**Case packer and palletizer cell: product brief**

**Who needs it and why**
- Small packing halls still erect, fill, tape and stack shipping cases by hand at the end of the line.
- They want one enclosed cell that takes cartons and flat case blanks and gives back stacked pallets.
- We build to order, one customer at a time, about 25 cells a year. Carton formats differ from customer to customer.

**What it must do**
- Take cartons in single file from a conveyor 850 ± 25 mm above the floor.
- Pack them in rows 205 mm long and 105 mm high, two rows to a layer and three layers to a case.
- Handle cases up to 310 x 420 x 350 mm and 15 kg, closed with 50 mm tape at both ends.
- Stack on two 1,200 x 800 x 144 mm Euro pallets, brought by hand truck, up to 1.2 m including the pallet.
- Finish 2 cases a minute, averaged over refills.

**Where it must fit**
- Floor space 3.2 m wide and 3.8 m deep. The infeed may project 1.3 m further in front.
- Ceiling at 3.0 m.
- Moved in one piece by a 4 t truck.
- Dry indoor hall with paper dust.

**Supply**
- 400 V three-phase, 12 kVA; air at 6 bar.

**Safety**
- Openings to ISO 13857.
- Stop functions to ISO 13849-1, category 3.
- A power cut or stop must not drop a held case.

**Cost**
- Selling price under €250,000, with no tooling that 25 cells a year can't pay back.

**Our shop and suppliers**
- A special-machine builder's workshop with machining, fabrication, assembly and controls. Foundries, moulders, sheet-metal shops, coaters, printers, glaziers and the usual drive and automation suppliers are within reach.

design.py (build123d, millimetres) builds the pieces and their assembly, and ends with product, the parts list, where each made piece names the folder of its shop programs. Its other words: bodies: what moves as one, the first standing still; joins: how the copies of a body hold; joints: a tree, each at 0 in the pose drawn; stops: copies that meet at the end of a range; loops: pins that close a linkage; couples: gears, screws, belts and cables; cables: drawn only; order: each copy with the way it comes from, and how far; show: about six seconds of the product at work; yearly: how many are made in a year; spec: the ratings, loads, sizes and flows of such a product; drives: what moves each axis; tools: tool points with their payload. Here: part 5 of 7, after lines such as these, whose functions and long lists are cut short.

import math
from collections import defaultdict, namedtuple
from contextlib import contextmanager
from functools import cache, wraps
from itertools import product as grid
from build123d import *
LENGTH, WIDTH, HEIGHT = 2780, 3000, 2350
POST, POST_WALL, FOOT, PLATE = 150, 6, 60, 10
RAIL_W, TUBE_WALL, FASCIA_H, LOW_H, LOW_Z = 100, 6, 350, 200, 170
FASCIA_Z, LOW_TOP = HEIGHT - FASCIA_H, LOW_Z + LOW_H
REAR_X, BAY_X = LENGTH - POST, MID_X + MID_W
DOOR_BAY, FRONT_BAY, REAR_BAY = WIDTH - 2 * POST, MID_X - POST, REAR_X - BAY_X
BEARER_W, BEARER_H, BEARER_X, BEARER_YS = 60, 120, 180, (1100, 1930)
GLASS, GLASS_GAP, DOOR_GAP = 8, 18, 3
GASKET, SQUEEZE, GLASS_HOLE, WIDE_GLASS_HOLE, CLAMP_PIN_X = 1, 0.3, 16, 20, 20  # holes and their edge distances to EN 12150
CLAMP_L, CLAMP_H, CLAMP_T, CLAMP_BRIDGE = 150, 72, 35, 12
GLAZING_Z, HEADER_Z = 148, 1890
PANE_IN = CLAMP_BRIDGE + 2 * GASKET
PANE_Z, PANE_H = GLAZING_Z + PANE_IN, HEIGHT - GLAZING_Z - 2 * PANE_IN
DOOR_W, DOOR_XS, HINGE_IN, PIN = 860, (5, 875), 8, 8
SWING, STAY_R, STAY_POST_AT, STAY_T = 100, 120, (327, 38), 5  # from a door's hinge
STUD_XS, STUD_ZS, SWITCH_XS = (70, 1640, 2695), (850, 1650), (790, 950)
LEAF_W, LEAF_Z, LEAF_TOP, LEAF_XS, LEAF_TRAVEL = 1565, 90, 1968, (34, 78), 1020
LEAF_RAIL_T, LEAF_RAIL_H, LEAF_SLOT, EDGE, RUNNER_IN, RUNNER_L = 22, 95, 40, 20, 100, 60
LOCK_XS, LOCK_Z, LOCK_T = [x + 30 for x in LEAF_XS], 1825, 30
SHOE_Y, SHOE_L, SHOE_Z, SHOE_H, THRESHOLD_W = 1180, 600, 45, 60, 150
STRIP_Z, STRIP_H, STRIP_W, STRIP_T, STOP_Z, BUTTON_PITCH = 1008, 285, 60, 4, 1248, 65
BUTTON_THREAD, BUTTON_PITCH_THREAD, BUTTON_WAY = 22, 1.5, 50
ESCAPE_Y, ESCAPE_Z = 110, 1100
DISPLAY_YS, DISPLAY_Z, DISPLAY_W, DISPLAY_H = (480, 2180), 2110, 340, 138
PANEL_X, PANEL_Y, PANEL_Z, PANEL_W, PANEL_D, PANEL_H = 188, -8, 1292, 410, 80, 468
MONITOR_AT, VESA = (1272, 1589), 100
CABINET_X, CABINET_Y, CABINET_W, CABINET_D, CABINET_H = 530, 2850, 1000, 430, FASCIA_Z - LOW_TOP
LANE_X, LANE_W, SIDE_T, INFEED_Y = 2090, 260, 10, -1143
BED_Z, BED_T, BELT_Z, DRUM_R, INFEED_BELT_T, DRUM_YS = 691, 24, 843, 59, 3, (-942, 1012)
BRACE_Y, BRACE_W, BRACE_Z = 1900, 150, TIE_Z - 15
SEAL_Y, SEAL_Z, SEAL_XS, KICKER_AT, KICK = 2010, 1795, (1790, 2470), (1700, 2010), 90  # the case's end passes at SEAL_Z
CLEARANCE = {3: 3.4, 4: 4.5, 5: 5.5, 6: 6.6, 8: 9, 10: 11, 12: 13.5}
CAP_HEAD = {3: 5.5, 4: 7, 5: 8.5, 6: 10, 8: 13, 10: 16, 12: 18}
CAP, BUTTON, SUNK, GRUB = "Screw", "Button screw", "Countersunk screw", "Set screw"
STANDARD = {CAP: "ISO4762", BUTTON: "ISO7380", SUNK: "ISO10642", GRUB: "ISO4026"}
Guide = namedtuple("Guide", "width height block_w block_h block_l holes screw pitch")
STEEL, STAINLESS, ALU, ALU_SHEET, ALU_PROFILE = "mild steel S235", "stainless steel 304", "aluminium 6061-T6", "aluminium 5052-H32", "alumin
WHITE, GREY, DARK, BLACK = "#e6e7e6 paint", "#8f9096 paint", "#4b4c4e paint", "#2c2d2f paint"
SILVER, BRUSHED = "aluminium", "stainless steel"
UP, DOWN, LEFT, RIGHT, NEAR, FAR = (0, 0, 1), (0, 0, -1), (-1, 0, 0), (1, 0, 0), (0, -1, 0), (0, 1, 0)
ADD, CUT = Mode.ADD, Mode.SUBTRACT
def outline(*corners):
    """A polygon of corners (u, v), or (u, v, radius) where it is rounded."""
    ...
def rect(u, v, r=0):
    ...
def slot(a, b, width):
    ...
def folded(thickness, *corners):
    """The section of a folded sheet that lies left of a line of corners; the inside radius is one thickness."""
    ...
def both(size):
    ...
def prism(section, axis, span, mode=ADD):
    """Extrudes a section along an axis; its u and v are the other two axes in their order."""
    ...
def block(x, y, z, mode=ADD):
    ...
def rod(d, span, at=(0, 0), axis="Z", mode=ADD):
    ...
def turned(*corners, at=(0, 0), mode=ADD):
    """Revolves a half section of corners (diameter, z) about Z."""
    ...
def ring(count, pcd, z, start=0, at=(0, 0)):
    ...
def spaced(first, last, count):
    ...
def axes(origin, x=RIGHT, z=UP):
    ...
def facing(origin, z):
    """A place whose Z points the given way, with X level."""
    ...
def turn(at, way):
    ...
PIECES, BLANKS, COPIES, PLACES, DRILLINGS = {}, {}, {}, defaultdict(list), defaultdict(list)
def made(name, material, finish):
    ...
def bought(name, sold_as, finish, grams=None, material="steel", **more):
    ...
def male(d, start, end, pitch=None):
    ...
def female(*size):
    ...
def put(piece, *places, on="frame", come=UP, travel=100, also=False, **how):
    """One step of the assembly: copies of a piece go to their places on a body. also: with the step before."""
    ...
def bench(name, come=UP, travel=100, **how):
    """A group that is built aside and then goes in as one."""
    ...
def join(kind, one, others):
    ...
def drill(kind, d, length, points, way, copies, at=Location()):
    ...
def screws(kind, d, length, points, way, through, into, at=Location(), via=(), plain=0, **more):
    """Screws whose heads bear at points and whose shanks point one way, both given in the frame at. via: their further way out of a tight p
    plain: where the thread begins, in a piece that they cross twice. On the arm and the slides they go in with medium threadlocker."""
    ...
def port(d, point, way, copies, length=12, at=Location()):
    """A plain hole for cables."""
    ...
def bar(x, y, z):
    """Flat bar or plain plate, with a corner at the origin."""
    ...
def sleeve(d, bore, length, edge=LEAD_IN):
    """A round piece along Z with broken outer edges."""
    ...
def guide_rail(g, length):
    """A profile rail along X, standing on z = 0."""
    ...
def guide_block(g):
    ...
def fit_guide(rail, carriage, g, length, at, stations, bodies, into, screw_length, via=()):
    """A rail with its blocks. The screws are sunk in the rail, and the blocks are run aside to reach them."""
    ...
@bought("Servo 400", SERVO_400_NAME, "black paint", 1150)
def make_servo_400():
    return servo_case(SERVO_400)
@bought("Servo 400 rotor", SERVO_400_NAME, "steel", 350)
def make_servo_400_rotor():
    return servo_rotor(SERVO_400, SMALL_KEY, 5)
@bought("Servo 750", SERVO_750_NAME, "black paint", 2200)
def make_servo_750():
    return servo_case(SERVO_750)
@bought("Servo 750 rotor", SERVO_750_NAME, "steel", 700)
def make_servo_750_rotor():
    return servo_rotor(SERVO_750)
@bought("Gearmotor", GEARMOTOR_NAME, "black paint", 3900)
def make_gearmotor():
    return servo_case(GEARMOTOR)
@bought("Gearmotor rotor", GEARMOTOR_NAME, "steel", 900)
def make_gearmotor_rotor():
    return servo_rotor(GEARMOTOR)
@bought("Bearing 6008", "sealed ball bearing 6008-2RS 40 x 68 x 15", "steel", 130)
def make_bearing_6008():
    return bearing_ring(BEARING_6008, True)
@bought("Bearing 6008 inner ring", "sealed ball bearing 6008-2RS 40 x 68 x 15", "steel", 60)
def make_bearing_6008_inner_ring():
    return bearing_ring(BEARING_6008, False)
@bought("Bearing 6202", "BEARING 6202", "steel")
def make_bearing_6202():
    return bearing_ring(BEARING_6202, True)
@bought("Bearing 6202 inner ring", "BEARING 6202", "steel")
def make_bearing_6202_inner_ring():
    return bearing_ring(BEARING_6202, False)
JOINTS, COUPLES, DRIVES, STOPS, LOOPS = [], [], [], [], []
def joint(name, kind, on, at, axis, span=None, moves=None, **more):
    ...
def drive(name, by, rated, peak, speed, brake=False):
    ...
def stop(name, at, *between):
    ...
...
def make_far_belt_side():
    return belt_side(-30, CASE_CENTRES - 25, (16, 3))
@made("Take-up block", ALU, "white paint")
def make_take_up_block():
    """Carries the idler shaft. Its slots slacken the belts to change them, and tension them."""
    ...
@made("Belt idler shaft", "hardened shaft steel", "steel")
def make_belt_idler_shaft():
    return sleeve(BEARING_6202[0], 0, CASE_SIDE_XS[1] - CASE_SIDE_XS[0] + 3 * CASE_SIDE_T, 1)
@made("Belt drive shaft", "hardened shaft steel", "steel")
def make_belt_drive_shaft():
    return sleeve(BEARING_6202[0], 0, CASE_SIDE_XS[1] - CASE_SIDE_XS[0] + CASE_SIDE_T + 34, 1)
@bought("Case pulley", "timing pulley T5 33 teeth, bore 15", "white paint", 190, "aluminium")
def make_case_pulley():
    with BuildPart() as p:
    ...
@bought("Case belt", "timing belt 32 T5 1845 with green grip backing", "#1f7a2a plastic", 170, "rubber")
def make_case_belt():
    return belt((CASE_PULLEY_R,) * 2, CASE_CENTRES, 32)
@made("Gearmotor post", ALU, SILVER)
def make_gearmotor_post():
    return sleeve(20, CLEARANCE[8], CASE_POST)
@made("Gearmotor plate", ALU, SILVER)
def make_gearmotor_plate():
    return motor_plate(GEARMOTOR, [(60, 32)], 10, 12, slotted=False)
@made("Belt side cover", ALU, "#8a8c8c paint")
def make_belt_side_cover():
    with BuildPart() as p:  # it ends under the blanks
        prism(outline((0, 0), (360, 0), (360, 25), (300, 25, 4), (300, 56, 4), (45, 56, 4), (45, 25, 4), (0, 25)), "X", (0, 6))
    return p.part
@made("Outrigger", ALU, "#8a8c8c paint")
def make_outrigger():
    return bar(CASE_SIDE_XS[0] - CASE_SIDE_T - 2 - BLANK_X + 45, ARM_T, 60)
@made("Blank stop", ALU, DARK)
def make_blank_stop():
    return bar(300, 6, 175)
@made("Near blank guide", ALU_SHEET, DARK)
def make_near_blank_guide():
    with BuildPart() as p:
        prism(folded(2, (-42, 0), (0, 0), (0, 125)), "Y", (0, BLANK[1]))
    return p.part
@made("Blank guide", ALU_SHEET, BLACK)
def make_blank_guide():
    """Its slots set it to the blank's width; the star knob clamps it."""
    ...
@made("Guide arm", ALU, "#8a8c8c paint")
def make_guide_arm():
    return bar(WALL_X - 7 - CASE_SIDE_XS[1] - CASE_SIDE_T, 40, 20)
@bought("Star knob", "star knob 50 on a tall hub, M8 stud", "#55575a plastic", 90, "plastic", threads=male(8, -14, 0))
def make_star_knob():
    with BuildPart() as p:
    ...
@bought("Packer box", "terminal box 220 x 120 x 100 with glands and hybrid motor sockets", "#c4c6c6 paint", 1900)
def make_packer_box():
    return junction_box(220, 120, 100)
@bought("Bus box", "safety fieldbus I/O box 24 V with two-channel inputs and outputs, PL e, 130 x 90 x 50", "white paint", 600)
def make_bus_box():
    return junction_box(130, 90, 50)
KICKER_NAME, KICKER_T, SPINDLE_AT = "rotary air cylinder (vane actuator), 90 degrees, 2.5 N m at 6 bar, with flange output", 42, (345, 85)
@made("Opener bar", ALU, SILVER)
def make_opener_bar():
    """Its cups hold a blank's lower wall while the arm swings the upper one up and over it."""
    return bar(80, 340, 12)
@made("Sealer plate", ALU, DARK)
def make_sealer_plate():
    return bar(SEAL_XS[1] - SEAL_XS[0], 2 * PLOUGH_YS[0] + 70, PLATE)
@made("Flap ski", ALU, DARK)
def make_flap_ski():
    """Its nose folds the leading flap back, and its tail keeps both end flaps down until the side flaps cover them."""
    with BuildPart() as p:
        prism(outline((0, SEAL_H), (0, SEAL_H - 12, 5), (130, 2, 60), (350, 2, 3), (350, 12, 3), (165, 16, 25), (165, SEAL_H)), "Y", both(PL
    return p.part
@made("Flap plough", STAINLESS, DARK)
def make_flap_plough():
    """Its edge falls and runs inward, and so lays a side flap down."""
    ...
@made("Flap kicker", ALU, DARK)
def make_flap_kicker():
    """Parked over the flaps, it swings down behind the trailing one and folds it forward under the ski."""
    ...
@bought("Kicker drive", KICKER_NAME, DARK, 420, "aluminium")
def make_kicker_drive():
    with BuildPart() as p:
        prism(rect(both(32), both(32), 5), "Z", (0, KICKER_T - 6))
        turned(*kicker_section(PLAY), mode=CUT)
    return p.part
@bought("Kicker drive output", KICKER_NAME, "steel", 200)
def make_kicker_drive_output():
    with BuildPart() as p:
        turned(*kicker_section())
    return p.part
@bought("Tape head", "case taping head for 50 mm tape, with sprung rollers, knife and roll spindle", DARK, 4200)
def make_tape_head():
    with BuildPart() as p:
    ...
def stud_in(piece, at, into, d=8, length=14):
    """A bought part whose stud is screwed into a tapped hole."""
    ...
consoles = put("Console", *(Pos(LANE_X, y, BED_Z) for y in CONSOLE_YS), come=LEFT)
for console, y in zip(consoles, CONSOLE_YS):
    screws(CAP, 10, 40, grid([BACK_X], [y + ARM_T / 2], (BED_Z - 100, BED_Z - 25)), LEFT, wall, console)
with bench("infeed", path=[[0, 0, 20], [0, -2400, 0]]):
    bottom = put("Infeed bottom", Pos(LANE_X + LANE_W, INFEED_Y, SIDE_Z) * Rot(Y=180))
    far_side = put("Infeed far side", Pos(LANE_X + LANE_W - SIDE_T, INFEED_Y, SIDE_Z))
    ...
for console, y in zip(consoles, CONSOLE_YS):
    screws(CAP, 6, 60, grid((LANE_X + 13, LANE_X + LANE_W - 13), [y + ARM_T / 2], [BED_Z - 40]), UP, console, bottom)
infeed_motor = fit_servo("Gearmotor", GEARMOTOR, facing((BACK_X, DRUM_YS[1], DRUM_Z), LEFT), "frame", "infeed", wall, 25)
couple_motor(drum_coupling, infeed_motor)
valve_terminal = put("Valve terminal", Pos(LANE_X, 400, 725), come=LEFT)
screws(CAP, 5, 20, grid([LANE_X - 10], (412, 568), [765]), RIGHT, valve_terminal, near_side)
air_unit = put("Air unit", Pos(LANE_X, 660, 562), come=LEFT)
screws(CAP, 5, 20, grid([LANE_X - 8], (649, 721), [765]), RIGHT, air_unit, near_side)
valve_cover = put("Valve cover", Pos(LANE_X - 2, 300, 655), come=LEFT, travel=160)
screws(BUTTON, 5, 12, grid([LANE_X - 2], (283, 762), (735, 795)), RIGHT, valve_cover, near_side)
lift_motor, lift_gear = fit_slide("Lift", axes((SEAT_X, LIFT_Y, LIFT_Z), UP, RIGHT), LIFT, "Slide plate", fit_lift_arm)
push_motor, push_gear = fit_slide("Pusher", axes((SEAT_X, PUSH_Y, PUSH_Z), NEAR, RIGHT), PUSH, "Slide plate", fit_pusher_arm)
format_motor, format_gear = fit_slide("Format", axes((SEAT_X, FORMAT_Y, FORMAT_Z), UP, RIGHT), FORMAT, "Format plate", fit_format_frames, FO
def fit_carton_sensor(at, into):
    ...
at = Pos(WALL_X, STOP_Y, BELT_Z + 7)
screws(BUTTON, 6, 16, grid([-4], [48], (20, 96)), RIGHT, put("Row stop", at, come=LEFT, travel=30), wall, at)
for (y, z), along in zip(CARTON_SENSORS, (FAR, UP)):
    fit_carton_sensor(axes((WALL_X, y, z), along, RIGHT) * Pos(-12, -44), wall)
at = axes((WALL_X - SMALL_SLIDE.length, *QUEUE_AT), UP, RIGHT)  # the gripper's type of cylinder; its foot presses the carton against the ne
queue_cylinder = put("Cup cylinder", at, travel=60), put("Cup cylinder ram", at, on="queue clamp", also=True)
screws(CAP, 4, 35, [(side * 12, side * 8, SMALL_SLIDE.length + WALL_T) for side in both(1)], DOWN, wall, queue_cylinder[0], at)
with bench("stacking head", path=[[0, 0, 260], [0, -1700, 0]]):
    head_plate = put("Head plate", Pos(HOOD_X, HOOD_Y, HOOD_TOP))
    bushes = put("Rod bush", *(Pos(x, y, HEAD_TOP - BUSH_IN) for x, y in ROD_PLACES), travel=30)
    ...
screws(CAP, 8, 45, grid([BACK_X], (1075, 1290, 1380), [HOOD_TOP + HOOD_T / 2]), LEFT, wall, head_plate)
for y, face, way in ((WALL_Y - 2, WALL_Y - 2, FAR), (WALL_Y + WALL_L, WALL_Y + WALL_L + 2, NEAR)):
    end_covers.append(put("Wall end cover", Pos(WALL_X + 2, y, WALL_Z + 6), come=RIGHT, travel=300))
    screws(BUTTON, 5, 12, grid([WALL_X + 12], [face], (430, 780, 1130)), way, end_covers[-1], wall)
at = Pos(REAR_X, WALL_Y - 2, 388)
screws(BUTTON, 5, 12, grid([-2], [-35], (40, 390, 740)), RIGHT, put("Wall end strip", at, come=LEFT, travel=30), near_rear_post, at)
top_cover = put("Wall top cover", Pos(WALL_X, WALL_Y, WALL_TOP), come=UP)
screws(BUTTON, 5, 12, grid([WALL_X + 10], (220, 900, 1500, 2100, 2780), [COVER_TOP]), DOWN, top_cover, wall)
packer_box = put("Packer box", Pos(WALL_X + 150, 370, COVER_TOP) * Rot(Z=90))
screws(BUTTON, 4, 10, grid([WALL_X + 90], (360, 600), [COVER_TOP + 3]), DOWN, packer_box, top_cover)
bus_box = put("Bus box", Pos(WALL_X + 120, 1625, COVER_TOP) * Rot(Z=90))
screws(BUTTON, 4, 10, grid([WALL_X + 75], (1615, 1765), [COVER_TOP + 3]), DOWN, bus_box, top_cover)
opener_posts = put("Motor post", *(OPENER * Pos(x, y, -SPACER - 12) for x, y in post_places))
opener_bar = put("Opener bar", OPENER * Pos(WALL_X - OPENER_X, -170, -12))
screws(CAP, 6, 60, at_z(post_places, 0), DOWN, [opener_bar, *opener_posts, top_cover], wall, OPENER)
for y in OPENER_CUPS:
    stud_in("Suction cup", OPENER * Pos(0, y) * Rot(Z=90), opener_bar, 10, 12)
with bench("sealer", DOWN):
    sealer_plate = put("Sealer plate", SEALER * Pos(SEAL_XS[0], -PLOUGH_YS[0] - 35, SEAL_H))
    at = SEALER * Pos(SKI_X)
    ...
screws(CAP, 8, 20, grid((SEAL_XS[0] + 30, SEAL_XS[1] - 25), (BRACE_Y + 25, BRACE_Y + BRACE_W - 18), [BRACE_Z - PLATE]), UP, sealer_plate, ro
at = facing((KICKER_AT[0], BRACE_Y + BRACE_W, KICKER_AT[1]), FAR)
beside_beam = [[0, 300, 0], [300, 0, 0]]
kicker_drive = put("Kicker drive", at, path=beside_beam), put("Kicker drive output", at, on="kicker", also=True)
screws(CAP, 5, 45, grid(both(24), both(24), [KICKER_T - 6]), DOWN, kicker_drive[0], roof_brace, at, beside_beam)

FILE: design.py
kicker = put("Flap kicker", Pos(KICKER_AT[0], BRACE_Y + BRACE_W + KICKER_T, KICKER_AT[1]), on="kicker", path=[[0, 300, 0], [500, 0, 0]])
screws(CAP, 5, 20, ring(3, 26, KICKER_T + 8), DOWN, kicker, kicker_drive[1], at, beside_beam)
joint("kicker", "hinge", "frame", at.position, NEAR, (0, KICK))
drive("kicker", kicker_drive, 2, 2.5, 400)


# ================================================================ cabinet, controls and guards
# A side of the frame has X along it and its outside toward -Y.
FRONT, DOOR_SIDE = Location(), Pos(0, WIDTH) * Rot(Z=-90)
FAR_SIDE, REAR_SIDE = Pos(LENGTH, WIDTH) * Rot(Z=180), Pos(LENGTH, 0) * Rot(Z=90)
GLASS_OUT, CLAMP_SCREW_Z, CAP_SCREW_X = GLASS_GAP + GLASS, -45, 48
FIXED_X, FIXED_W, BRIGHT = 1746, 1028, "#b9b9b9 paint"
GLASS_NAME = "toughened safety glass 8 mm, cut and drilled"  # no metal touches it: elastic bushes line its holes, and gaskets its edges
TRACK = Guide(15, 14, 34, 28, RUNNER_L, None, 4, 120)
TRACK_L, TRACK_NAME = LEAF_W + LEAF_TRAVEL - RUNNER_IN - 50 + RUNNER_L // 2, "sliding door track with ball runners"
CABINET_NAME = "steel control cabinet 1000 x 1630 x 430, IP54"
SERVICE_Z = 1246
VENT_ZS, DOOR_STUD, EARTH_AT, FRAME_STUD = (230, 1420), (80, 420), (100, 400), (190, 120)


def glass(name, grams):
    return bought(name, GLASS_NAME, "clear", grams, "glass")


def pane(width, height=PANE_H, window=None):
    with BuildPart() as p:
        block((0, width), (-GLASS_OUT, -GLASS_GAP), (0, height))
        if window:
            prism(rect(*window, 12), "Y", (-GLASS_OUT, 0), CUT)
    return p.part


@glass("Panel door glass", 33400)
def make_panel_door_glass():
    x, z = PANEL_X - DOOR_XS[0], PANEL_Z - PANE_Z
    return pane(DOOR_W, window=((x - 6, x + PANEL_W + 6), (z - 6, z + PANEL_H + 6)))


@glass("Monitor door glass", 37400)
def make_monitor_door_glass():
    return pane(DOOR_W)


@glass("Infeed glass", 42500)
def make_infeed_glass():
    return pane(FIXED_W, window=((LANE_X - 10 - FIXED_X, LANE_X + LANE_W + 10 - FIXED_X), (BED_Z - 10 - PANE_Z, 1020 - PANE_Z)))


@glass("Fascia glass", 26600)
def make_fascia_glass():
    return pane(WIDTH - 10, HEIGHT - HEADER_Z + 10 - 2 * PANE_IN)


@glass("Narrow far glass", 22400)
def make_narrow_far_glass():
    return pane(CABINET_X - 15)


@glass("Wide far glass", 53000)
def make_wide_far_glass():
    return pane(1220)


@glass("Rear glass", 64700)
def make_rear_glass():
    return pane(WIDTH / 2 - 15)


@glass("Leaf glass", 55000)
def make_leaf_glass():
    return bar(GLASS, LEAF_W - 12, LEAF_TOP - LEAF_Z - 2 * (LEAF_RAIL_H - LEAF_SLOT + 2))


def glass_bush(hole, bore, collar=0):
    """Its wall gives the 1 mm by which a hole in glass may stray."""
    with BuildPart() as p:
        turned((bore, -GLASS), (hole - 1, -GLASS), (hole + 0.04, 0.5 - GLASS), (hole + 0.04, 0), *([(collar, 0), (collar, GASKET), (bore, GASKET)] if collar else [(bore, 0)]))
    return p.part


@bought("Glass bush", "polyurethane bush 16 x 6 x 8 for glass", "black rubber", 2, "rubber")
def make_glass_bush():
    return glass_bush(GLASS_HOLE, 6)


@bought("Wide glass bush", "polyurethane bush 20 x 10 x 8 for glass", "black rubber", 2, "rubber")
def make_wide_glass_bush():
    return glass_bush(WIDE_GLASS_HOLE, 10)


@bought("Collar bush", "polyurethane bush 16 x 6 x 8 for glass, with collar 24", "black rubber", 2, "rubber")
def make_collar_bush():
    return glass_bush(GLASS_HOLE, 6, 24)


@bought("Monitor bush", "polyurethane bush 16 x 4 x 8 for glass, with collar 24", "black rubber", 2, "rubber")
def make_monitor_bush():
    return glass_bush(GLASS_HOLE, 4, 24)


@bought("Glass pad", "fibre washer 24 x 6.6 x 1 for glass", "black rubber", 1, "rubber")
def make_glass_pad():
    return sleeve(24, CLEARANCE[6], GASKET, 0.2)


def gasket(axis, length, depth):
    """A channel over a pane's edge, which lies at z = 0 and has the glass below it. It is drawn free: its seat squeezes it by 13 to 23 per cent."""
    with BuildPart() as p:
        prism(rect(both(GLASS / 2 + GASKET + SQUEEZE), (-depth, 2 * GASKET + SQUEEZE)), axis, both(length / 2))
        prism(rect(both(GLASS / 2), (-depth, 0)), axis, both(length / 2), CUT)
    return p.part


@bought("Clamp gasket", "self-adhesive EPDM channel for 8 mm glass, 150 long, punched", "black rubber", 25, "rubber")
def make_clamp_gasket():
    with BuildPart() as p:
        add(gasket("X", CLAMP_L, CLAMP_H - PANE_IN))
        for x in both(CLAMP_PIN_X):
            rod(CAP_HEAD[6] + 1, (0, GLASS), (x, CLAMP_SCREW_Z + PANE_IN), "Y", CUT)
    return p.part


@bought("Leaf gasket", "self-adhesive EPDM channel for 8 mm glass, 1553 long, punched", "black rubber", 190, "rubber")
def make_leaf_gasket():
    return gasket("Y", LEAF_W - 12, LEAF_SLOT - 2 * GASKET)


def clamp_cap():
    """An extruded angle: a jaw outside the glass and a bridge over its edge."""
    jaw = -GLASS_OUT - GASKET
    with BuildPart() as p:
        prism(outline((-CLAMP_T, -CLAMP_H, 1), (jaw, -CLAMP_H), (jaw, -CLAMP_BRIDGE), (-DOOR_GAP, -CLAMP_BRIDGE), (-DOOR_GAP, -0.5, 1), (-CLAMP_T, -0.5, 1)), "X", both(CLAMP_L / 2))
    return p.part


@made("Clamp cap", ALU_PROFILE, BRIGHT)
def make_clamp_cap():
    return clamp_cap()


@made("Hinge cap", ALU_PROFILE, BRIGHT)
def make_hinge_cap():
    return clamp_cap()


@made("Clamp back", ALU, GREY)
def make_clamp_back():
    return bar(CLAMP_L, GLASS_GAP - GASKET, CLAMP_H - CLAMP_BRIDGE)


@made("Door clamp back", ALU, GREY)
def make_door_clamp_back():
    return bar(CLAMP_L, GLASS_GAP - GASKET - DOOR_GAP, CLAMP_H - CLAMP_BRIDGE)


@made("Hinge lug", STAINLESS, BRUSHED)
def make_hinge_lug():
    with BuildPart() as p:
        prism(outline((-32, -CLAMP_T - 3, 4), (42, -CLAMP_T - 3, 4), (42, 0), (-32, 0)), "Z", both(6))
    return p.part


def stay_span(angle):
    """From the stay's screw in the door to its post under the rail."""
    return Vector(*STAY_POST_AT) - Vector(STAY_R, 0).rotate(Axis.Z, -angle)


@made("Door stay", STAINLESS, BRUSHED)
def make_door_stay():
    """The end of its slot stops the open door, 99 from the hinge: 100 N on the door's edge give 860 N here."""
    shut, wide = stay_span(0).length, stay_span(SWING).length
    with BuildPart() as p:
        prism(slot((0, 0), (wide + 4, 0), 20), "Z", (0, STAY_T))
        rod(8.3, (0, STAY_T), mode=CUT)
        prism(slot((shut - 3, 0), (wide - 0.15, 0), 10.3), "Z", (0, STAY_T), CUT)
    return p.part


def shoulder_screw(d, length, thread, reach, head):
    with BuildPart() as p:
        turned((0, -reach), (thread, -reach), (thread, 0), (d, 0), (d, length), (head, length), (head, length + 0.7 * d), (0, length + 0.7 * d))
        with BuildSketch(Plane.XY.offset(length + 0.7 * d)):
            RegularPolygon(d / 4, 6, major_radius=False)
        extrude(amount=-0.4 * d, mode=CUT)
    return p.part


@bought("Stay screw", "shoulder screw ISO 7379 8 x 6, M6", "blackened steel", 10, threads=male(6, -10, 0))
def make_stay_screw():
    return shoulder_screw(8, 6, 6, 10, 13)


@bought("Stay post", "shoulder screw ISO 7379 10 x 30, M8", "blackened steel", 32, threads=male(8, -13, 0))
def make_stay_post():
    return shoulder_screw(10, 30, 8, 13, 16)


@made("Stud cap", ALU, BLACK)
def make_stud_cap():
    return sleeve(34, 0, 6, 1)


@made("Glass spacer", "acetal (POM)", "black plastic")
def make_glass_spacer():
    return sleeve(25, CLEARANCE[6], GLASS_GAP)


@made("Door bumper", "acetal (POM)", "black plastic")
def make_door_bumper():
    return sleeve(25, 0, GLASS_GAP)


@made("Leaf rail", ALU_PROFILE, "#9b9ca3 paint")
def make_leaf_rail():
    half, jaw, seat_z = LEAF_RAIL_T / 2, GLASS / 2 + GASKET, LEAF_RAIL_H - LEAF_SLOT
    with BuildPart() as p:
        prism(outline((-half, 0, 1), (half, 0, 1), (half, LEAF_RAIL_H, 1), (jaw, LEAF_RAIL_H), (jaw, seat_z),
                      (-jaw, seat_z), (-jaw, LEAF_RAIL_H), (-half, LEAF_RAIL_H, 1)), "Y", both(LEAF_W / 2 - 2))
        prism(rect(both(half - 5), (18, seat_z - 6), 2), "Y", both(LEAF_W / 2), CUT)
    return p.part


@bought("Leaf edge", "rubber edge profile for 8 mm glass", "black rubber", 420, "rubber")
def make_leaf_edge():
    with BuildPart() as p:
        prism(rect(both(8), (0, EDGE), 2), "Z", (0, LEAF_TOP - LEAF_Z - 2 * LEAF_RAIL_H))
        block(both(GLASS / 2), (4, EDGE), (0, LEAF_TOP), CUT)
    return p.part


@made("Leaf handle", ALU, BRIGHT)
def make_leaf_handle():
    return bar(25, 50, 250)


@made("Inner leaf handle", ALU, BRIGHT)
def make_inner_leaf_handle():
    return bar(20, 50, 250)


@bought("Door track", TRACK_NAME, "steel", 3500)
def make_door_track():
    return guide_rail(TRACK, TRACK_L)


@bought("Door runner", TRACK_NAME, "steel", 380)
def make_door_runner():
    with BuildPart() as p:
        add(guide_block(TRACK))
        block(both(RUNNER_L / 2), (LEAF_RAIL_T / 2, TRACK.block_w / 2), (TRACK.block_h, 56))
    return p.part


@made("Track stop", "acetal (POM)", "black plastic")
def make_track_stop():
    return bar(20, 40, 25)


@made("Leaf guide", "acetal (POM)", "black plastic")
def make_leaf_guide():
    return bar(20, SHOE_L, SHOE_H)


@made("Door shoe", STAINLESS, "#9a9c9c paint")
def make_door_shoe():
    face = BEARER_X - THRESHOLD_W
    with BuildPart() as p:
        prism(folded(2, (face, 8), (face, SHOE_Z), (4, SHOE_Z), (4, 150), (20, 172)), "Y", (0, SHOE_L))
    return p.part


@bought("Guard switch", "magnetic guard locking switch 24 V, 500 N, two channels, coded", "#6c6e70 plastic", 400, "plastic")
def make_guard_switch():
    with BuildPart() as p:
        prism(rect(both(20), both(48), 4), "Z", (0, LOCK_T))
    return p.part


TOP_LOCK_NAME = "solenoid guard lock 24 V, 1000 N, two channels, round body 40, with coded tongue"


@bought("Top lock", TOP_LOCK_NAME, "#6c6e70 plastic", 380, "plastic")
def make_top_lock():
    """It lies across the fascia, with its flange on the inner wall."""
    with BuildPart() as p:
        rod(66, (0, 5))
        rod(40, (TUBE_WALL + 2 - RAIL_W, 0))
        rod(15, (-RAIL_W, 34 - RAIL_W), mode=CUT)
    return p.part


@bought("Lock tongue", "coded tongue 10 x 30 for a solenoid guard lock, M8 stud", "zinc steel", 22, threads=male(8, -10, 0))
def make_lock_tongue():
    with BuildPart() as p:
        turned((0, -10), (8, -10), (8, 0), (12, 0), (12, 2), (10, 2), (10, 18), (7, 18), (7, 23), (10, 23), (10, 27), (6, 30), (0, 30))
    return p.part


@bought("Door armature", "coded armature plate 80 x 22 for a magnetic guard lock", "zinc steel", 70)
def make_door_armature():
    return bar(80, 5, 22)


@bought("Leaf armature", "coded armature block 70 x 26 for a magnetic guard lock", "zinc steel", 280)
def make_leaf_armature():
    return bar(26, 20, 70)


@made("Lane cover", STAINLESS, GREY)
def make_lane_cover():
    with BuildPart() as p:
        prism(folded(2, (0, 50), (0, 0), (505, 0)), "Z", (0, 1055))
        block((232, 505), (0, 2), (177, 1055), CUT)
    return p.part


@made("Button strip", ALU_SHEET, BLACK)
def make_button_strip():
    with BuildPart() as p:
        prism(rect(both(STRIP_W / 2), (0, STRIP_H), 4), "Z", (0, STRIP_T))
    return p.part


@made("Key strip", ALU_SHEET, BLACK)
def make_key_strip():
    with BuildPart() as p:
        prism(rect((0, 358), both(36), 3), "Z", (0, STRIP_T))
    return p.part


@made("Escape plate", ALU_SHEET, BLACK)
def make_escape_plate():
    with BuildPart() as p:
        prism(rect(both(STRIP_W / 2), both(48), 4), "Z", (0, STRIP_T))
    return p.part


def push_button(cap, high):
    with BuildPart() as p:
        turned((0, -24), (18, -24), (18, -14), (BUTTON_THREAD, -14), (BUTTON_THREAD, 0), (30, 0), (30, 7), (cap, 9), (cap, high - 2), (cap - 4, high), (0, high))
    return p.part


@bought("Contact block", "ring nut M22 x 1.5 with carrier and two contact blocks, 24 V", "#55575a plastic", 35, "plastic", threads=female(BUTTON_THREAD, 0, -11))
def make_contact_block():
    with BuildPart() as p:
        rod(29, (-8, 0))
        prism(rect(both(15), both(19), 3), "Z", (-44, -8))
        turned((0, 0), (BUTTON_THREAD, 0), (BUTTON_THREAD, -11), (18.5, -11), (18.5, -24), (0, -24), mode=CUT)
    return p.part


def button(name, sold_as, finish):
    return bought(name, f"{sold_as}, 22 mm, 24 V", finish, 45, "plastic", threads=male(BUTTON_THREAD, -14, 0))


@button("Stop button", "emergency stop button with two opening contacts", "#b51216 plastic")
def make_stop_button():
    return push_button(36, 46)


@button("Blue button", "lit reset button", "#1b23c8 plastic")
def make_blue_button():
    return push_button(23, 12)


@button("Green button", "lit request button", "#19a02a plastic")
def make_green_button():
    return push_button(23, 12)


@button("White button", "lit start button", "white plastic")
def make_white_button():
    return push_button(23, 12)


@button("Black button", "stop or mode button", "black plastic")
def make_black_button():
    return push_button(23, 12)


@button("Key switch", "key switch for the set-up mode; the key taken out locks the start", "#a9aaac plastic")
def make_key_switch():
    with BuildPart() as p:
        add(push_button(23, 16))
        block(both(1), both(5), (10, 16), CUT)
    return p.part


@bought("Stop collar", "emergency stop legend disc 60", "yellow plastic", 4, "plastic")
def make_stop_collar():
    return sleeve(60, BUTTON_THREAD + 0.5, 2, 0.3)


@made("Panel arm", ALU, SILVER)
def make_panel_arm():
    return bar(PANEL_X - POST, 50, 200)

@bought("Panel case", "operator panel enclosure 410 x 468 x 80, cut out", "#9c9c9c paint", 4200, "aluminium")
def make_panel_case():
    with BuildPart() as p:
        prism(rect((0, PANEL_W), (0, PANEL_D), 8), "Z", (0, PANEL_H))
        prism(rect((5, PANEL_W - 5), (5, PANEL_D - 5), 3), "Z", (5, PANEL_H - 5), CUT)
        block((30, PANEL_W - 30), (0, 5), (165, PANEL_H - 25), CUT)
        block((42, PANEL_W - 42), (0, 5), (73, 123), CUT)
    return p.part


@bought("Touch panel", "15 inch touch panel PC 24 V 40 W", "#39424c plastic", 3600, "aluminium")
def make_touch_panel():
    with BuildPart() as p:
        prism(rect((10, PANEL_W - 10), (148, PANEL_H - 6), 3), "Y", (-6, 0))
        block((32, PANEL_W - 32), (0, 45), (167, PANEL_H - 27))
        block((54.5, PANEL_W - 54.5), (-6, -4), (190.5, 429.5), CUT)
    return p.part


@bought("Touch screen", "15 inch touch panel PC 24 V 40 W", "#0e0e10 plastic", 400, "glass")
def make_touch_screen():
    return bar(PANEL_W - 112, 2, 236)


@bought("Monitor", "15 inch inspection monitor 24 V 25 W, VESA 100", "#3a3a3a plastic", 3200, "plastic")
def make_monitor():
    with BuildPart() as p:
        with BuildSketch(Plane.XZ):
            with BuildLine():
                Line((-168, -145), (168, -145))
                ThreePointArc((168, -145), (188, 0), (168, 145))
                Line((168, 145), (-168, 145))
                ThreePointArc((-168, 145), (-188, 0), (-168, -145))
            make_face()
        extrude(amount=46)
        block(both(151.5), (-46, -43), (-108.5, 123.5), CUT)
        for x in spaced(-140, -80, 5):
            rod(10, (-46, -44), (x, -126), "Y", CUT)
    return p.part


@bought("Monitor screen", "15 inch inspection monitor 24 V 25 W, VESA 100", "#03505a plastic", 300, "glass")
def make_monitor_screen():
    return bar(300, 2, 229)


@bought("Pallet display", "pallet status display 24 V 6 W", "#1d2026 plastic", 700, "plastic")
def make_pallet_display():
    with BuildPart() as p:
        prism(rect((0, DISPLAY_H), (0, DISPLAY_W), 6), "Z", (0, GLASS_GAP - 2))
    return p.part


BEACON_NAME = "signal tower 60, 24 V 5 W, green and two clear tiers"


@bought("Beacon", BEACON_NAME, "#b9b9b9 plastic", 250, "plastic", threads=male(20, -14, 0))
def make_beacon():
    with BuildPart() as p:
        turned((0, -14), (20, -14), (20, 0), (60, 0), (60, 138), (0, 138))
        prism(outline((-20, 0), (-20, 72), (-42, 72, 14), (-48, 0)), "X", (-30, -2))  # it folds down on this knuckle for transport
        rod(12, (-42, 10), (-36, 45), "X")
    return p.part


@bought("Beacon green tier", BEACON_NAME, "#58d85c plastic", 70, "plastic")
def make_beacon_green_tier():
    return sleeve(60, 0, 70)


@bought("Beacon clear tiers", BEACON_NAME, "#a9b3a9 plastic", 140, "plastic")
def make_beacon_clear_tiers():
    return sleeve(60, 0, 140, 3)


@bought("Cabinet", CABINET_NAME, "#9a9d9a paint", 85000)
def make_cabinet():
    with BuildPart() as p:
        block((0, CABINET_W), (0, CABINET_D - 20), (0, CABINET_H))
        block((3, CABINET_W - 3), (3, CABINET_D - 23), (3, CABINET_H - 3), CUT)
        block((3, CABINET_W - 3), (CABINET_D - 28, CABINET_D - 23), (3, CABINET_H - 3))
        for x in (3, CABINET_W - 35):
            block((x, x + 32), (3, 8), (3, CABINET_H - 3))
        block((30, CABINET_W - 30), (100, CABINET_D), (30, CABINET_H - 30), CUT)
    return p.part


@bought("Cabinet door", "door for control cabinet 1000 x 1630, with seal", "#9a9d9a paint", 27000)
def make_cabinet_door():
    with BuildPart() as p:
        block((0, CABINET_W), (0, 20), (0, CABINET_H))
        block((28, CABINET_W - 28), (0, 18), (28, CABINET_H - 28), CUT)
        for z in VENT_ZS:
            prism(Pos(CABINET_W / 2, z) * rect(both(112), both(112)), "Y", (0, 20), CUT)
        rod(6, (0, 18), DOOR_STUD, "Y")
    return p.part


def vent(depth):
    """A louvred frame with its filter mat, and the duct that passes the door."""
    with BuildPart() as p:
        prism(rect(both(128), both(128), 6), "Y", (0, 14))
        block(both(111), (-depth, 0), both(111))
        rod(200, (-depth, 6), axis="Y", mode=CUT)
        for z in spaced(-90, 90, 10):
            block(both(100), (0, 14), (z - 6, z + 6), CUT)
    return p.part


@bought("Filter fan", "cabinet filter fan 24 V 38 W, 230 cubic metres an hour, IP54", "#9a9d9a plastic", 1900, "plastic")
def make_filter_fan():
    return vent(110)


@bought("Outlet filter", "cabinet outlet filter 255 x 255, IP54", "#9a9d9a plastic", 500, "plastic")
def make_outlet_filter():
    return vent(22)


@bought("Earth bar", "brass earth terminal bar, 12 ways", "brass", 250, "brass")
def make_earth_bar():
    return bar(200, 11, 15)


@made("Cabinet panel", STAINLESS, "#a4a5ab paint")
def make_cabinet_panel():
    return bar(CABINET_W + 10, 2, 1812)


@made("Panel spacer", "acetal (POM)", "black plastic")
def make_panel_spacer():
    return sleeve(25, CLEARANCE[6], far_rail_y - CABINET_Y)


@made("Rating plate", ALU_SHEET, BLACK)
def make_rating_plate():
    return bar(106, 2, 60)


@made("Mounting plate", "galvanised steel DX51D", "zinc steel")
def make_mounting_plate():
    return bar(CABINET_W - 80, 6, CABINET_H - 120)


def module(width, depth, height):
    """A cabinet unit on its back plate, with cooling slots on top."""
    with BuildPart() as p:
        block(both(width / 2), (0, 7), (-20, height + 20))
        block(both(width / 2), (7, depth), (0, height))
        for y in spaced(30, depth - 30, 5):
            block(both(width / 2 - 8), (y - 3, y + 3), (height - 4, height), CUT)
    return p.part


@bought("Axis inverter", "double-axis inverter 560 V DC, 2 x 9 A rated, 2 x 27 A peak, with safe torque off and brake outputs", DARK, 4400, "aluminium")
def make_axis_inverter():
    return module(80, 240, 300)


@bought("Supply module", "drive supply 400 V 3~ 15 kW with line filter and braking chopper", DARK, 9500, "aluminium")
def make_supply_module():
    return module(160, 240, 300)


@bought("Controller", "motion controller with safety controller and fieldbus I/O, 24 V 60 W", GREY, 2600, "plastic")
def make_controller():
    return module(300, 130, 150)


@bought("Power supply", "power supply 400 V to 24 V 20 A with input breaker and fused outputs", SILVER, 2000, "aluminium")
def make_power_supply():
    return module(110, 130, 150)


@bought("Contactor", "pair of safety contactors 400 V 32 A with 32 A circuit breaker, 24 V coils", "#d8d8d0 plastic", 1500, "plastic")
def make_contactor():
    return module(140, 120, 150)


@bought("Main switch", "lockable main switch 400 V 40 A", BRIGHT, 450, "plastic")
def make_main_switch():
    with BuildPart() as p:
        prism(rect(both(50), both(62), 12), "Z", (0, 14))
        prism(slot((0, -30), (0, 30), 18), "Z", (14, 36))
    return p.part


@bought("Service socket", "network service socket RJ45 with hinged cap, IP65", GREY, 120, "plastic")
def make_service_socket():
    with BuildPart() as p:
        prism(rect(both(42), both(30), 6), "Z", (0, 6))
        rod(36, (6, 34))
    return p.part


# The cabinet stands in the far side, between low rail and fascia.
CABINET = Pos(CABINET_X, CABINET_Y, LOW_TOP)
cabinet = put("Cabinet", CABINET, come=FAR, travel=300)
screws(CAP, 6, 20, grid(spaced(100, 900, 4), (70, 130), [3]), DOWN, cabinet, far_long_rail, CABINET, [[0, 0, 100]])
screws(CAP, 6, 20, [(*FRAME_STUD, 3)], DOWN, cabinet, far_long_rail, CABINET, [[0, 0, 100]])  # only for the earth lead, on bare metal
cabinet_screws = screws(CAP, 6, 20, grid((100, 900), [70], [CABINET_H - 3]), UP, cabinet, far_fascia, CABINET, [[0, 0, -100], [0, 500, 0]])
mounting_plate = put("Mounting plate", CABINET * Pos(40, 3, 60), come=FAR, travel=500)
screws(SUNK, 4, 16, grid((70, CABINET_W - 70), [0], spaced(90, CABINET_H - 90, 3)), FAR, cabinet, mounting_plate, CABINET)
for piece, xs, z, height in (("Supply module", [170], 1000, 300), ("Axis inverter", spaced(330, 810, 5), 1000, 300),
                             ("Contactor", [170], 550, 150), ("Power supply", [370], 550, 150), ("Controller", [680], 550, 150)):
    modules = put(piece, *(CABINET * Pos(x, 9, z) for x in xs), come=FAR, travel=450)
    screws(BUTTON, 5, 12, grid(xs, [16], (z - 10, z + height + 10)), NEAR, modules, mounting_plate, CABINET)
at = CABINET * Pos(EARTH_AT[0], 9, EARTH_AT[1])
screws(CAP, 4, 16, grid((10, 190), [11], [7.5]), NEAR, put("Earth bar", at, come=FAR, travel=450), mounting_plate, at, [[0, 450, 0]])
with bench("cabinet door", FAR, 150):
    cabinet_door = put("Cabinet door", CABINET * Pos(0, CABINET_D - 20))
    for piece, z in zip(("Filter fan", "Outlet filter"), VENT_ZS):
        at = CABINET * Pos(CABINET_W / 2, CABINET_D, z)
        screws(BUTTON, 4, 10, grid(both(120), [-2], both(120)), FAR, cabinet_door, put(piece, at, come=FAR, travel=130), at)
screws(CAP, 6, 30, grid((16, CABINET_W - 16), [CABINET_D], (200, CABINET_H - 200)), NEAR, cabinet_door, cabinet, CABINET)
panel_xs = spaced(CABINET_X + 50, CABINET_X + CABINET_W - 70, 5)
panel_spacers = put("Panel spacer", *(facing((x, CABINET_Y, 228), FAR) for x in panel_xs), come=NEAR)
cabinet_panel = put("Cabinet panel", Pos(CABINET_X - 5, CABINET_Y - 2, 218), come=NEAR)
screws(BUTTON, 4, 10, grid((20, CABINET_W - 20), [-2], spaced(275, 1490, 4)), FAR, cabinet_panel, cabinet, CABINET)
screws(CAP, 6, 60, grid(panel_xs, [CABINET_Y - 2], [228]), FAR, [cabinet_panel, *panel_spacers], far_long_rail)
join("glue", put("Rating plate", Pos(724, CABINET_Y - 4, 1114), come=NEAR), cabinet_panel)


def fit_button(piece, at, strip):
    """A button goes through its strip, an emergency stop with its yellow collar, and the ring nut of its contacts holds it from behind."""
    port(BUTTON_THREAD + 0.5, (0, 0, 0), DOWN, strip, at=at)
    collar = piece == "Stop button"
    if collar:
        put("Stop collar", at, come=turn(at, UP))
    put(piece, at * Pos(0, 0, 2 * collar), come=turn(at, UP), travel=40)
    put("Contact block", at * Pos(0, 0, -STRIP_T), come=turn(at, DOWN), travel=30)


def fit_strip(piece, at, buttons, fixings, into, ways=True):
    """A strip is built and wired on the bench; its contacts go through holes in the post."""
    with bench(f"{piece} {len(PLACES[piece]) + 1}".lower(), turn(at, UP), 60):
        strip = put(piece, at)
        for name, x, y in buttons:
            fit_button(name, at * Pos(x, y, STRIP_T), strip)
            if ways:
                port(BUTTON_WAY, (x, y, 0), DOWN, into, at=at)
    screws(BUTTON, 4, 10, at_z(fixings, STRIP_T), DOWN, strip, into, at)


for post, y, inner_y in ((near_post, POST / 2 + 5, ESCAPE_Y), (far_post, WIDTH - POST / 2 - 5, far_y + ESCAPE_Y)):
    buttons = [(piece, 0, STOP_Z - STRIP_Z - k * BUTTON_PITCH) for k, piece in enumerate(("Stop button", "Blue button", "Black button", "Green button"))]
    fit_strip("Button strip", axes((0, y, STRIP_Z), NEAR, LEFT), buttons, grid([0], (12, STRIP_H - 7)), post)
    fit_strip("Escape plate", axes((POST, inner_y, ESCAPE_Z), FAR, RIGHT), [("Stop button", 0, 0)], grid([0], both(40)), post)  # stops the cell from inside and frees the locks
PANEL = Pos(PANEL_X, PANEL_Y, PANEL_Z)
panel_arm = put("Panel arm", PANEL * Pos(POST - PANEL_X, 20, 200), come=RIGHT)
panel_case = put("Panel case", PANEL, come=RIGHT)
screws(CAP, 6, 50, grid([5], (32, 58), (230, 370)), LEFT, [panel_case, panel_arm], near_post, PANEL)
touch_panel = put("Touch panel", PANEL, come=NEAR)
join("glue", put("Touch screen", PANEL * Pos(56, -6, 192), also=True), touch_panel)
screws(BUTTON, 4, 10, grid((19, PANEL_W - 19), [-2], (157, PANEL_H - 16)), FAR, touch_panel, panel_case, PANEL)
buttons = [(piece, x, 0) for piece, x in (("Stop button", 48), ("Key switch", 180), ("White button", 228), ("Black button", 276), ("Blue button", 324))]
fit_strip("Key strip", PANEL * facing((26, 0, 98), NEAR), buttons, grid((7, 351), [27]), panel_case, ways=False)
BEACON = Pos(80, 75, HEIGHT + PLATE)
stud_in("Beacon", BEACON, beacon_cap, 20)
put("Beacon green tier", BEACON * Pos(0, 0, 138), also=True)
put("Beacon clear tiers", BEACON * Pos(0, 0, 208), also=True)
for y in DISPLAY_YS:
    at = axes((0, y, DISPLAY_Z), UP, LEFT)
    display = put("Pallet display", at, come=LEFT)
    screws(CAP, 4, 16, grid([DISPLAY_H / 2], (12, DISPLAY_W - 12), [10]), DOWN, display, door_fascia, at)
lane_cover = put("Lane cover", Pos(BAY_X, 8, LOW_TOP + 2), come=NEAR)
screws(BUTTON, 5, 12, grid([BAY_X + 2], [40], (430, 900, 1370)), LEFT, lane_cover, drive_post)
for into, at in ((near_post, axes((LOCK_XS[0], POST, LOCK_Z), RIGHT, FAR)), (far_post, axes((LOCK_XS[1], WIDTH - POST, LOCK_Z), RIGHT, NEAR)),
                 (near_long_rail, axes((SWITCH_XS[0], 22, LOW_Z), FAR, DOWN)), (near_long_rail, axes((SWITCH_XS[1], 22, LOW_Z), FAR, DOWN))):
    switch = put("Guard switch", at, come=turn(at, UP))
    screws(CAP, 5, 35, grid([0], both(34), [24]), DOWN, switch, into, at)
TOP_LOCK_Z = HEIGHT + CLAMP_SCREW_Z
for x in SWITCH_XS:  # a front door is locked at both of its free corners
    at = facing((x, RAIL_W, TOP_LOCK_Z), FAR)
    port(41, (0, 0, 0), DOWN, near_fascia, at=at)
    port(20, (x, 0, TOP_LOCK_Z), FAR, near_fascia)
    screws(CAP, 4, 16, grid(both(27), [0], [5]), DOWN, put("Top lock", at, come=FAR), near_fascia, at)


def fit_bushes(piece, glass_pane, points, way, at=Location()):
    """Lines holes in a pane; points lie on the face that the bushes go in from."""
    points, back = list(points), tuple(-v for v in way)
    drill("drill", WIDE_GLASS_HOLE if piece == "Wide glass bush" else GLASS_HOLE, GLASS, points, way, glass_pane, at)
    join("press", glass_pane, put(piece, *(at * Plane(p, z_dir=back).location for p in points), on=COPIES[glass_pane].body, come=turn(at, back), travel=12))


def stick_on(piece, at, glass_pane, come):
    name = put(piece, at, on=COPIES[glass_pane].body, come=come, travel=70)
    join("glue", glass_pane, name)
    return name


# Sliding doors: each leaf hangs on two runners, and its bottom rail runs between two guides on the threshold. The inner one goes in first.
def fit_leaf_guide(x):
    guide = put("Leaf guide", Pos(x - 10, SHOE_Y, SHOE_Z), come=LEFT)
    screws(SUNK, 6, 70, grid([x], spaced(SHOE_Y + 40, SHOE_Y + SHOE_L - 40, 4), [SHOE_Z + SHOE_H]), DOWN, guide, threshold, via=[[0, 0, 60], [-200, 0, 0]])


LEAF_PITCH = LEAF_XS[1] - LEAF_XS[0]
for name, x, side, post, beam in (("far leaf", LEAF_XS[1], -1, far_post, track_bar), ("near leaf", LEAF_XS[0], 1, near_post, door_fascia)):
    fit_leaf_guide(x + LEAF_PITCH / 2)
    edge_y = WIDTH / 2 - side * DOOR_BAY / 2
    mid_y = edge_y + side * LEAF_W / 2
    runner_ys, track_y = [mid_y + y for y in both(LEAF_W / 2 - RUNNER_IN)], min(edge_y + side * 50, edge_y + side * (50 + TRACK_L))
    at = axes((x, track_y, FASCIA_Z), FAR, DOWN)
    runners = fit_guide("Door track", "Door runner", TRACK, TRACK_L, at, [y - track_y for y in runner_ys], ("frame", name), beam, 16, [[0, 0, -100], [-200, 0, 0]])
    stop_y = edge_y + side * (70 + TRACK_L)
    track_stop = put("Track stop", Pos(x - 10, stop_y - 20, FASCIA_Z - 25), come=DOWN)
    screws(CAP, 5, 35, grid([x], (stop_y - 10, stop_y + 10), [FASCIA_Z - 25]), UP, track_stop, beam)
    with bench(name, LEFT, 200):
        edge_z, outer, inner = LEAF_RAIL_H - LEAF_SLOT + 2 * GASKET, x - GLASS / 2, x + GLASS / 2
        leaf = put("Leaf glass", Pos(outer, mid_y - LEAF_W / 2 + 6, LEAF_Z + edge_z), on=name)
        pin_ys, pin_z = spaced(-630, 630, 7), LEAF_RAIL_H - 12
        for at, way in ((Pos(x, mid_y, LEAF_Z), DOWN), (Pos(x, mid_y, LEAF_TOP) * FLIP, UP)):
            fit_bushes("Glass bush", leaf, grid([-GLASS / 2], pin_ys, [pin_z]), RIGHT, at)
            lining = stick_on("Leaf gasket", at * Pos(0, 0, edge_z) * FLIP, leaf, way)
            hanger = put("Leaf rail", at, on=name, come=way)
            screws(SUNK, 6, 25, grid([-LEAF_RAIL_T / 2], pin_ys, [pin_z]), RIGHT, [hanger, lining], hanger, at, plain=LEAF_RAIL_T / 2 + GLASS / 2 + GASKET)
        edges = [put("Leaf edge", Pos(x, mid_y - way * LEAF_W / 2, LEAF_Z + LEAF_RAIL_H) * Rot(Z=90 - 90 * way), on=name, come=(0, -way, 0)) for way in (side, -side)]
        join("glue", leaf, edges)
        grip_y, grip_zs = edge_y + side * 55, (1365, 1495)
        fit_bushes("Glass bush", leaf, grid([outer], [grip_y], grip_zs), RIGHT)
        for (face, way), z in grid(((outer, LEFT), (inner, RIGHT)), grip_zs):
            put("Glass pad", facing((face, grip_y, z), way), on=name, come=way)
        handle = put("Leaf handle", Pos(outer - GASKET - 25, grip_y - 25, 1305), on=name, come=LEFT)
        inner_handle = put("Inner leaf handle", Pos(inner + GASKET, grip_y - 25, 1305), on=name, come=RIGHT)
        screws(SUNK, 6, 40, grid([inner + GASKET + 20], [grip_y], grip_zs), LEFT, inner_handle, handle)
        at = Pos(inner, edge_y + side * (LOCK_T + 10), LOCK_Z)
        fit_bushes("Collar bush", leaf, grid([-GLASS], [0], both(22)), RIGHT, at)
        put("Glass pad", *(at * facing((0, 0, z), RIGHT) for z in both(22)), on=name, come=RIGHT)
        screws(BUTTON, 6, 16, grid([-GLASS - GASKET], [0], both(22)), RIGHT, [], put("Leaf armature", at * Pos(GASKET, -10, -35), on=name, come=RIGHT), at)
    for runner, y in zip(runners, runner_ys):
        screws(CAP, 5, 35, grid([x - LEAF_RAIL_T / 2], (y - 17, y + 17), [LEAF_TOP - 10]), RIGHT, hanger, runner)
    joint(name, "slide", "frame", (x, mid_y, FASCIA_Z - 14), (0, side, 0), (0, LEAF_TRAVEL), holds_by="hand")  # shut, its magnetic lock holds it
    stop(name, 0, edges[0], post)
    stop(name, LEAF_TRAVEL, runners[side > 0], track_stop)
shoe = put("Door shoe", Pos(0, SHOE_Y), come=LEFT)
screws(BUTTON, 5, 12, grid([BEARER_X - THRESHOLD_W - 2], spaced(SHOE_Y + 50, SHOE_Y + SHOE_L - 50, 3), [22]), RIGHT, shoe, threshold)
header = put("Header strip", Pos(0, POST + 2, HEADER_Z), come=LEFT)
screws(BUTTON, 4, 10, grid([0], spaced(220, WIDTH - 220, 7), [FASCIA_Z - 8]), RIGHT, header, header_bar)


def clamp_at(side, x, z, top):
    return side * Pos(x, 0, z) * Rot(Y=0 if top else 180)


def fit_back(piece, at, on, come):
    return put(piece, at * Pos(-CLAMP_L / 2, GASKET - GLASS_GAP, -CLAMP_H), on=on, come=come)


def line_for_clamp(glass_pane, at, bush):
    fit_bushes(bush, glass_pane, grid(both(CLAMP_PIN_X), [-GLASS_OUT], [CLAMP_SCREW_Z]), FAR, at)
    stick_on("Clamp gasket", at * Pos(0, -GLASS_GAP - GLASS / 2, -PANE_IN), glass_pane, turn(at, UP))


def fit_cap(piece, at, back):
    """A cap shuts the glass in; its screws go in from the edge, so its face stays plain."""
    cap, heads = put(piece, at, on=COPIES[back].body, come=turn(at, NEAR)), list(grid(both(CAP_SCREW_X), [-(GLASS_GAP - GASKET + DOOR_GAP) / 2], [-0.5]))
    screws(SUNK, 5, 20, heads, DOWN, cap, back, at)
    if COPIES[back].body == "frame":
        drill("drill", 12, PLATE, heads, UP, [beacon_cap, *corner_caps], at)
    return cap


def fit_stud(side, x, z, glass_pane, into):
    at = side * facing((x, 0, z), NEAR)
    fit_bushes("Collar bush", glass_pane, [(0, 0, GLASS_OUT)], DOWN, at)
    cap = put("Stud cap", at * Pos(0, 0, GLASS_OUT + GASKET), on=COPIES[glass_pane].body, come=turn(side, NEAR))
    screws(SUNK, 6, 40 if len(into) > 1 else 25, [(0, 0, GLASS_OUT + GASKET + 6)], DOWN, [cap, *into[:-1]], into[-1], at)

def fit_fixed_pane(piece, side, x, z, clamps):
    """clamps: (x, at the top?, the member behind it). The pane's bushes go over the heads of the screws that hold the clamps' backs, and the caps shut it in."""
    places, backs = [clamp_at(side, at, HEIGHT if top else z, top) for at, top, _ in clamps], []
    for at, (_, _, member) in zip(places, clamps):
        backs.append(fit_back("Clamp back", at, "frame", turn(side, NEAR)))
        screws(CAP, 6, 25, grid(both(CLAMP_PIN_X), [GASKET - GLASS_GAP], [CLAMP_SCREW_Z]), FAR, backs[-1], member, at)
    with bench(piece.lower(), turn(side, NEAR), 1300):
        name = put(piece, side * Pos(x, 0, z + PANE_IN))
        for at in places:
            line_for_clamp(name, at, "Wide glass bush")
    for at, back in zip(places, backs):
        fit_cap("Clamp cap", at, back)
    return name


near_short_fascia, far_short_fascia = "Short fascia-1", "Short fascia-2"
left, right = FIXED_X + CLAMP_L / 2, LENGTH - CLAMP_L / 2
at = facing((STUD_XS[2], 0, STUD_ZS[1]), NEAR)
spacer = put("Glass spacer", at, come=NEAR)
infeed_glass = fit_fixed_pane("Infeed glass", FRONT, FIXED_X, GLAZING_Z, [(left, 1, near_short_fascia), (right, 1, near_rear_post), (left, 0, near_short_rail), (right, 0, near_rear_post)])
fit_stud(FRONT, STUD_XS[2], STUD_ZS[1], infeed_glass, [spacer, near_rear_post])
left, right = CLAMP_L / 2, WIDTH - CLAMP_L / 2
fit_fixed_pane("Fascia glass", DOOR_SIDE, 5, HEADER_Z - 10, [(left, 1, far_post), (WIDTH / 2, 1, door_fascia), (right, 1, near_post), (left, 0, far_post), (right, 0, near_post)])
for piece, side, x, xs, members in (  # the far and rear panes stand on studs
        ("Narrow far glass", FAR_SIDE, LENGTH - CABINET_X + 10, (2320, 2570), (far_long_rail, far_fascia)),
        ("Wide far glass", FAR_SIDE, 10, (230, 950), (far_short_rail, far_short_fascia)),
        ("Rear glass", REAR_SIDE, 10, (250, 1350), (rear_rail, rear_fascia)),
        ("Rear glass", REAR_SIDE, WIDTH / 2 + 5, (1745, 2745), (rear_rail, rear_fascia))):
    points = list(grid(xs, zip((LOW_Z + 100, HEIGHT - 150), members)))
    spacers = put("Glass spacer", *(side * facing((u, 0, z), NEAR) for u, (z, _) in points), come=turn(side, NEAR))
    name = put(piece, side * Pos(x, 0, PANE_Z), come=turn(side, NEAR))
    for spacer, (u, (z, member)) in zip(spacers, points):
        fit_stud(side, u, z, name, [spacer, member])
at = CABINET * facing((0, 300, 760), LEFT)
main_switch = put("Main switch", at, come=LEFT)
screws(CAP, 3, 12, grid(both(32), both(44), [8]), DOWN, main_switch, cabinet, at)
at = facing((CABINET_X, CABINET_Y + 300, SERVICE_Z), LEFT)
screws(CAP, 3, 12, grid(both(32), [0], [6]), DOWN, put("Service socket", at, come=LEFT), cabinet, at)

# The two front doors turn on pins in their outer clamps.
PIVOT_Y = -GLASS_GAP - GLASS / 2

for name, piece, x, side, post in (("panel door", "Panel door glass", DOOR_XS[0], 1, near_post), ("monitor door", "Monitor door glass", DOOR_XS[1], -1, drive_post)):
    heel = x + DOOR_W * (side < 0)
    pivot = heel + side * HINGE_IN
    lugs = []
    for z in (GLAZING_Z - 5.5, HEIGHT + 6)[:1 + (side < 0)]:
        at = Pos(pivot, 0, z) * Rot(Y=90 - 90 * side)
        lugs.append(put("Hinge lug", at, come=NEAR))
        screws(CAP, 5, 45, grid((15, 32), [-CLAMP_T - 3], [0]), FAR, lugs[-1], post, at)
    with bench(name, NEAR, 200):
        leaf = put(piece, Pos(x, 0, PANE_Z), on=name)
        clamps = []
        for (kind, along), top in grid((("Hinge cap", CLAMP_L / 2), ("Clamp cap", DOOR_W - CLAMP_L / 2)), (0, 1)):
            at = clamp_at(FRONT, heel + side * along, HEIGHT if top else GLAZING_Z, top)
            line_for_clamp(leaf, at, "Glass bush")
            back = fit_back("Door clamp back", at, name, FAR)
            clamps.append(fit_cap(kind, at, back))
            pins = list(grid(both(CLAMP_PIN_X), [-DOOR_GAP], [CLAMP_SCREW_Z]))  # set screws, whose plain ends reach through the bushes
            PIECES[f"{GRUB} M6x20"] = {"bought": f"{STANDARD[GRUB]} M6x20"}
            drill("tap", 6, GLASS_GAP - DOOR_GAP, pins, NEAR, back, at)
            put(f"{GRUB} M6x20", *(at * facing((u, 20 - GLASS_OUT, v), FAR) for u, _, v in pins), on=name, come=FAR, travel=25)
        stud_in("Lock tongue", at * facing((0, -DOOR_GAP, CLAMP_SCREW_Z), FAR), back, 8, 10)
        at = Pos(SWITCH_XS[side < 0], -DOOR_GAP, GLAZING_Z)
        screws(SUNK, 4, 16, grid(both(25), [5], [6]), NEAR, put("Door armature", at * Pos(-40, 0, -2), on=name, come=FAR), clamps[2], at)
        for z in STUD_ZS:
            bumper = put("Door bumper", facing((STUD_XS[side < 0], 0, z), NEAR), on=name, come=FAR)
            fit_stud(FRONT, STUD_XS[side < 0], z, leaf, [bumper])
        if side < 0:
            at = Pos(MONITOR_AT[0], -GLASS_OUT - GLASS_GAP, MONITOR_AT[1])
            vesa = list(grid(both(VESA / 2), [0], both(VESA / 2)))
            spacers = put("Glass spacer", *(at * facing(point, FAR) for point in vesa), on=name, come=NEAR)
            monitor = put("Monitor", at, on=name, come=NEAR)
            join("glue", put("Monitor screen", at * Pos(-150, -45, -107), on=name, also=True), monitor)
            fit_bushes("Monitor bush", leaf, [(u, GLASS_OUT, v) for u, _, v in vesa], NEAR, at)
            screws(CAP, 4, 35, [(u, GLASS_OUT + GASKET, v) for u, _, v in vesa], NEAR, spacers, monitor, at)
    for holder, clamp, z, way in zip([*lugs, beacon_cap], clamps, (GLAZING_Z - 14, HEIGHT + 14), (UP, DOWN)):
        at = facing((pivot, PIVOT_Y, z), way)
        drill("ream", PIN, 15, [(0, 0, 0)], UP, holder, at)
        drill("ream", PIN + 0.1, 26, [(0, 0, 0)], UP, clamp, at)
        join("press", put("Dowel 8", at, come=turn(at, DOWN), travel=30), holder)
    joint(name, "hinge", "frame", (pivot, PIVOT_Y, GLAZING_Z), (0, 0, -side), (0, SWING), holds_by="hand")  # shut, its two locks hold it
    stop(name, 0, bumper, post)
    eye, run = Vector(pivot + side * STAY_R, PIVOT_Y, GLAZING_Z + 0.5), Vector(side * stay_span(0).X, stay_span(0).Y)
    stay = put("Door stay", axes(eye - Vector(0, 0, STAY_T + 0.5), run), on=f"{name} stay", come=DOWN, travel=30)
    stud_in("Stay screw", facing(eye, DOWN), clamps[0], 6, 10)
    post_at = Vector(eye.X + run.X, eye.Y + run.Y, LOW_Z)
    drill("tap", 8, 13, [tuple(post_at)], UP, near_long_rail)
    stay_post = put("Stay post", facing(post_at, DOWN), come=DOWN, travel=50)
    joint(f"{name} stay", "hinge", name, eye, UP)
    LOOPS.append({"between": [f"{name} stay", "frame"], "type": "slot", "at": [post_at.X, post_at.Y, eye.Z - 3], "axis": list(UP), "along": list(run.normalized())})
    stop(name, SWING, stay, stay_post)

# What stands on the infeed outside the glass.
with bench("tunnel", UP, 300):
    at = Pos(LANE_X + LANE_W, TUNNEL_Y, 775)
    tunnel = put("Infeed tunnel", at)
    lip = put("Tunnel lip", at * Pos(-290, 0, 213), come=DOWN)
    tunnel_ys = spaced(50, TUNNEL_L - 50, 3)
    screws(BUTTON, 5, 12, grid([-280], tunnel_ys, [250]), DOWN, tunnel, lip, at)
    screws(BUTTON, 6, 16, grid([-245], (620, 740), [248]), UP, tunnel, put("Bow handle", at * Pos(-245, 680, 250)), at)
    tunnel_pane = put("Tunnel pane", at * Pos(-LANE_W - 5, 0, 21), come=DOWN)
    screws(BUTTON, 5, 12, grid([-LANE_W], [y + 30 for y in tunnel_ys], [228]), LEFT, tunnel_pane, lip, at)
    screws(BUTTON, 4, 10, grid([-20], tunnel_ys, [248]), UP, tunnel, put("Tunnel strip", at * Pos(-32.5, 0, 250)), at)
    fit_carton_sensor(at * Pos(-290, TUNNEL_L - 95, 213), lip)  # it sees a carton that stands on end, before it jams the lift
screws(BUTTON, 5, 12, grid([2], tunnel_ys, [20]), LEFT, tunnel, far_side, at)
screws(BUTTON, 5, 12, grid([-LANE_W - 5], tunnel_ys, [32]), RIGHT, tunnel_pane, near_side, at)
stop_bracket = put("Stop bracket", Pos(LANE_X - 25, -880, 755), come=LEFT)
screws(SUNK, 6, 40, grid([LANE_X - 25], (-840, -460, -100), [765]), RIGHT, stop_bracket, near_side)
at = Pos(LANE_X - 38, -692, 775)
stop_box = put("Stop box", at)
screws(CAP, 4, 16, grid([22], both(22), [3]), DOWN, stop_box, stop_bracket, at)
stop_lid = put("Stop box lid", at * Pos(0, 0, 40))
drill("tap", BUTTON_THREAD, 8, [(0, 0, 54)], DOWN, stop_lid, at)
put("Stop button", at * Pos(0, 0, 54), travel=40)
stud_in("Photo eye", axes((LANE_X, -1000, 803), NEAR, LEFT), near_side, length=12)
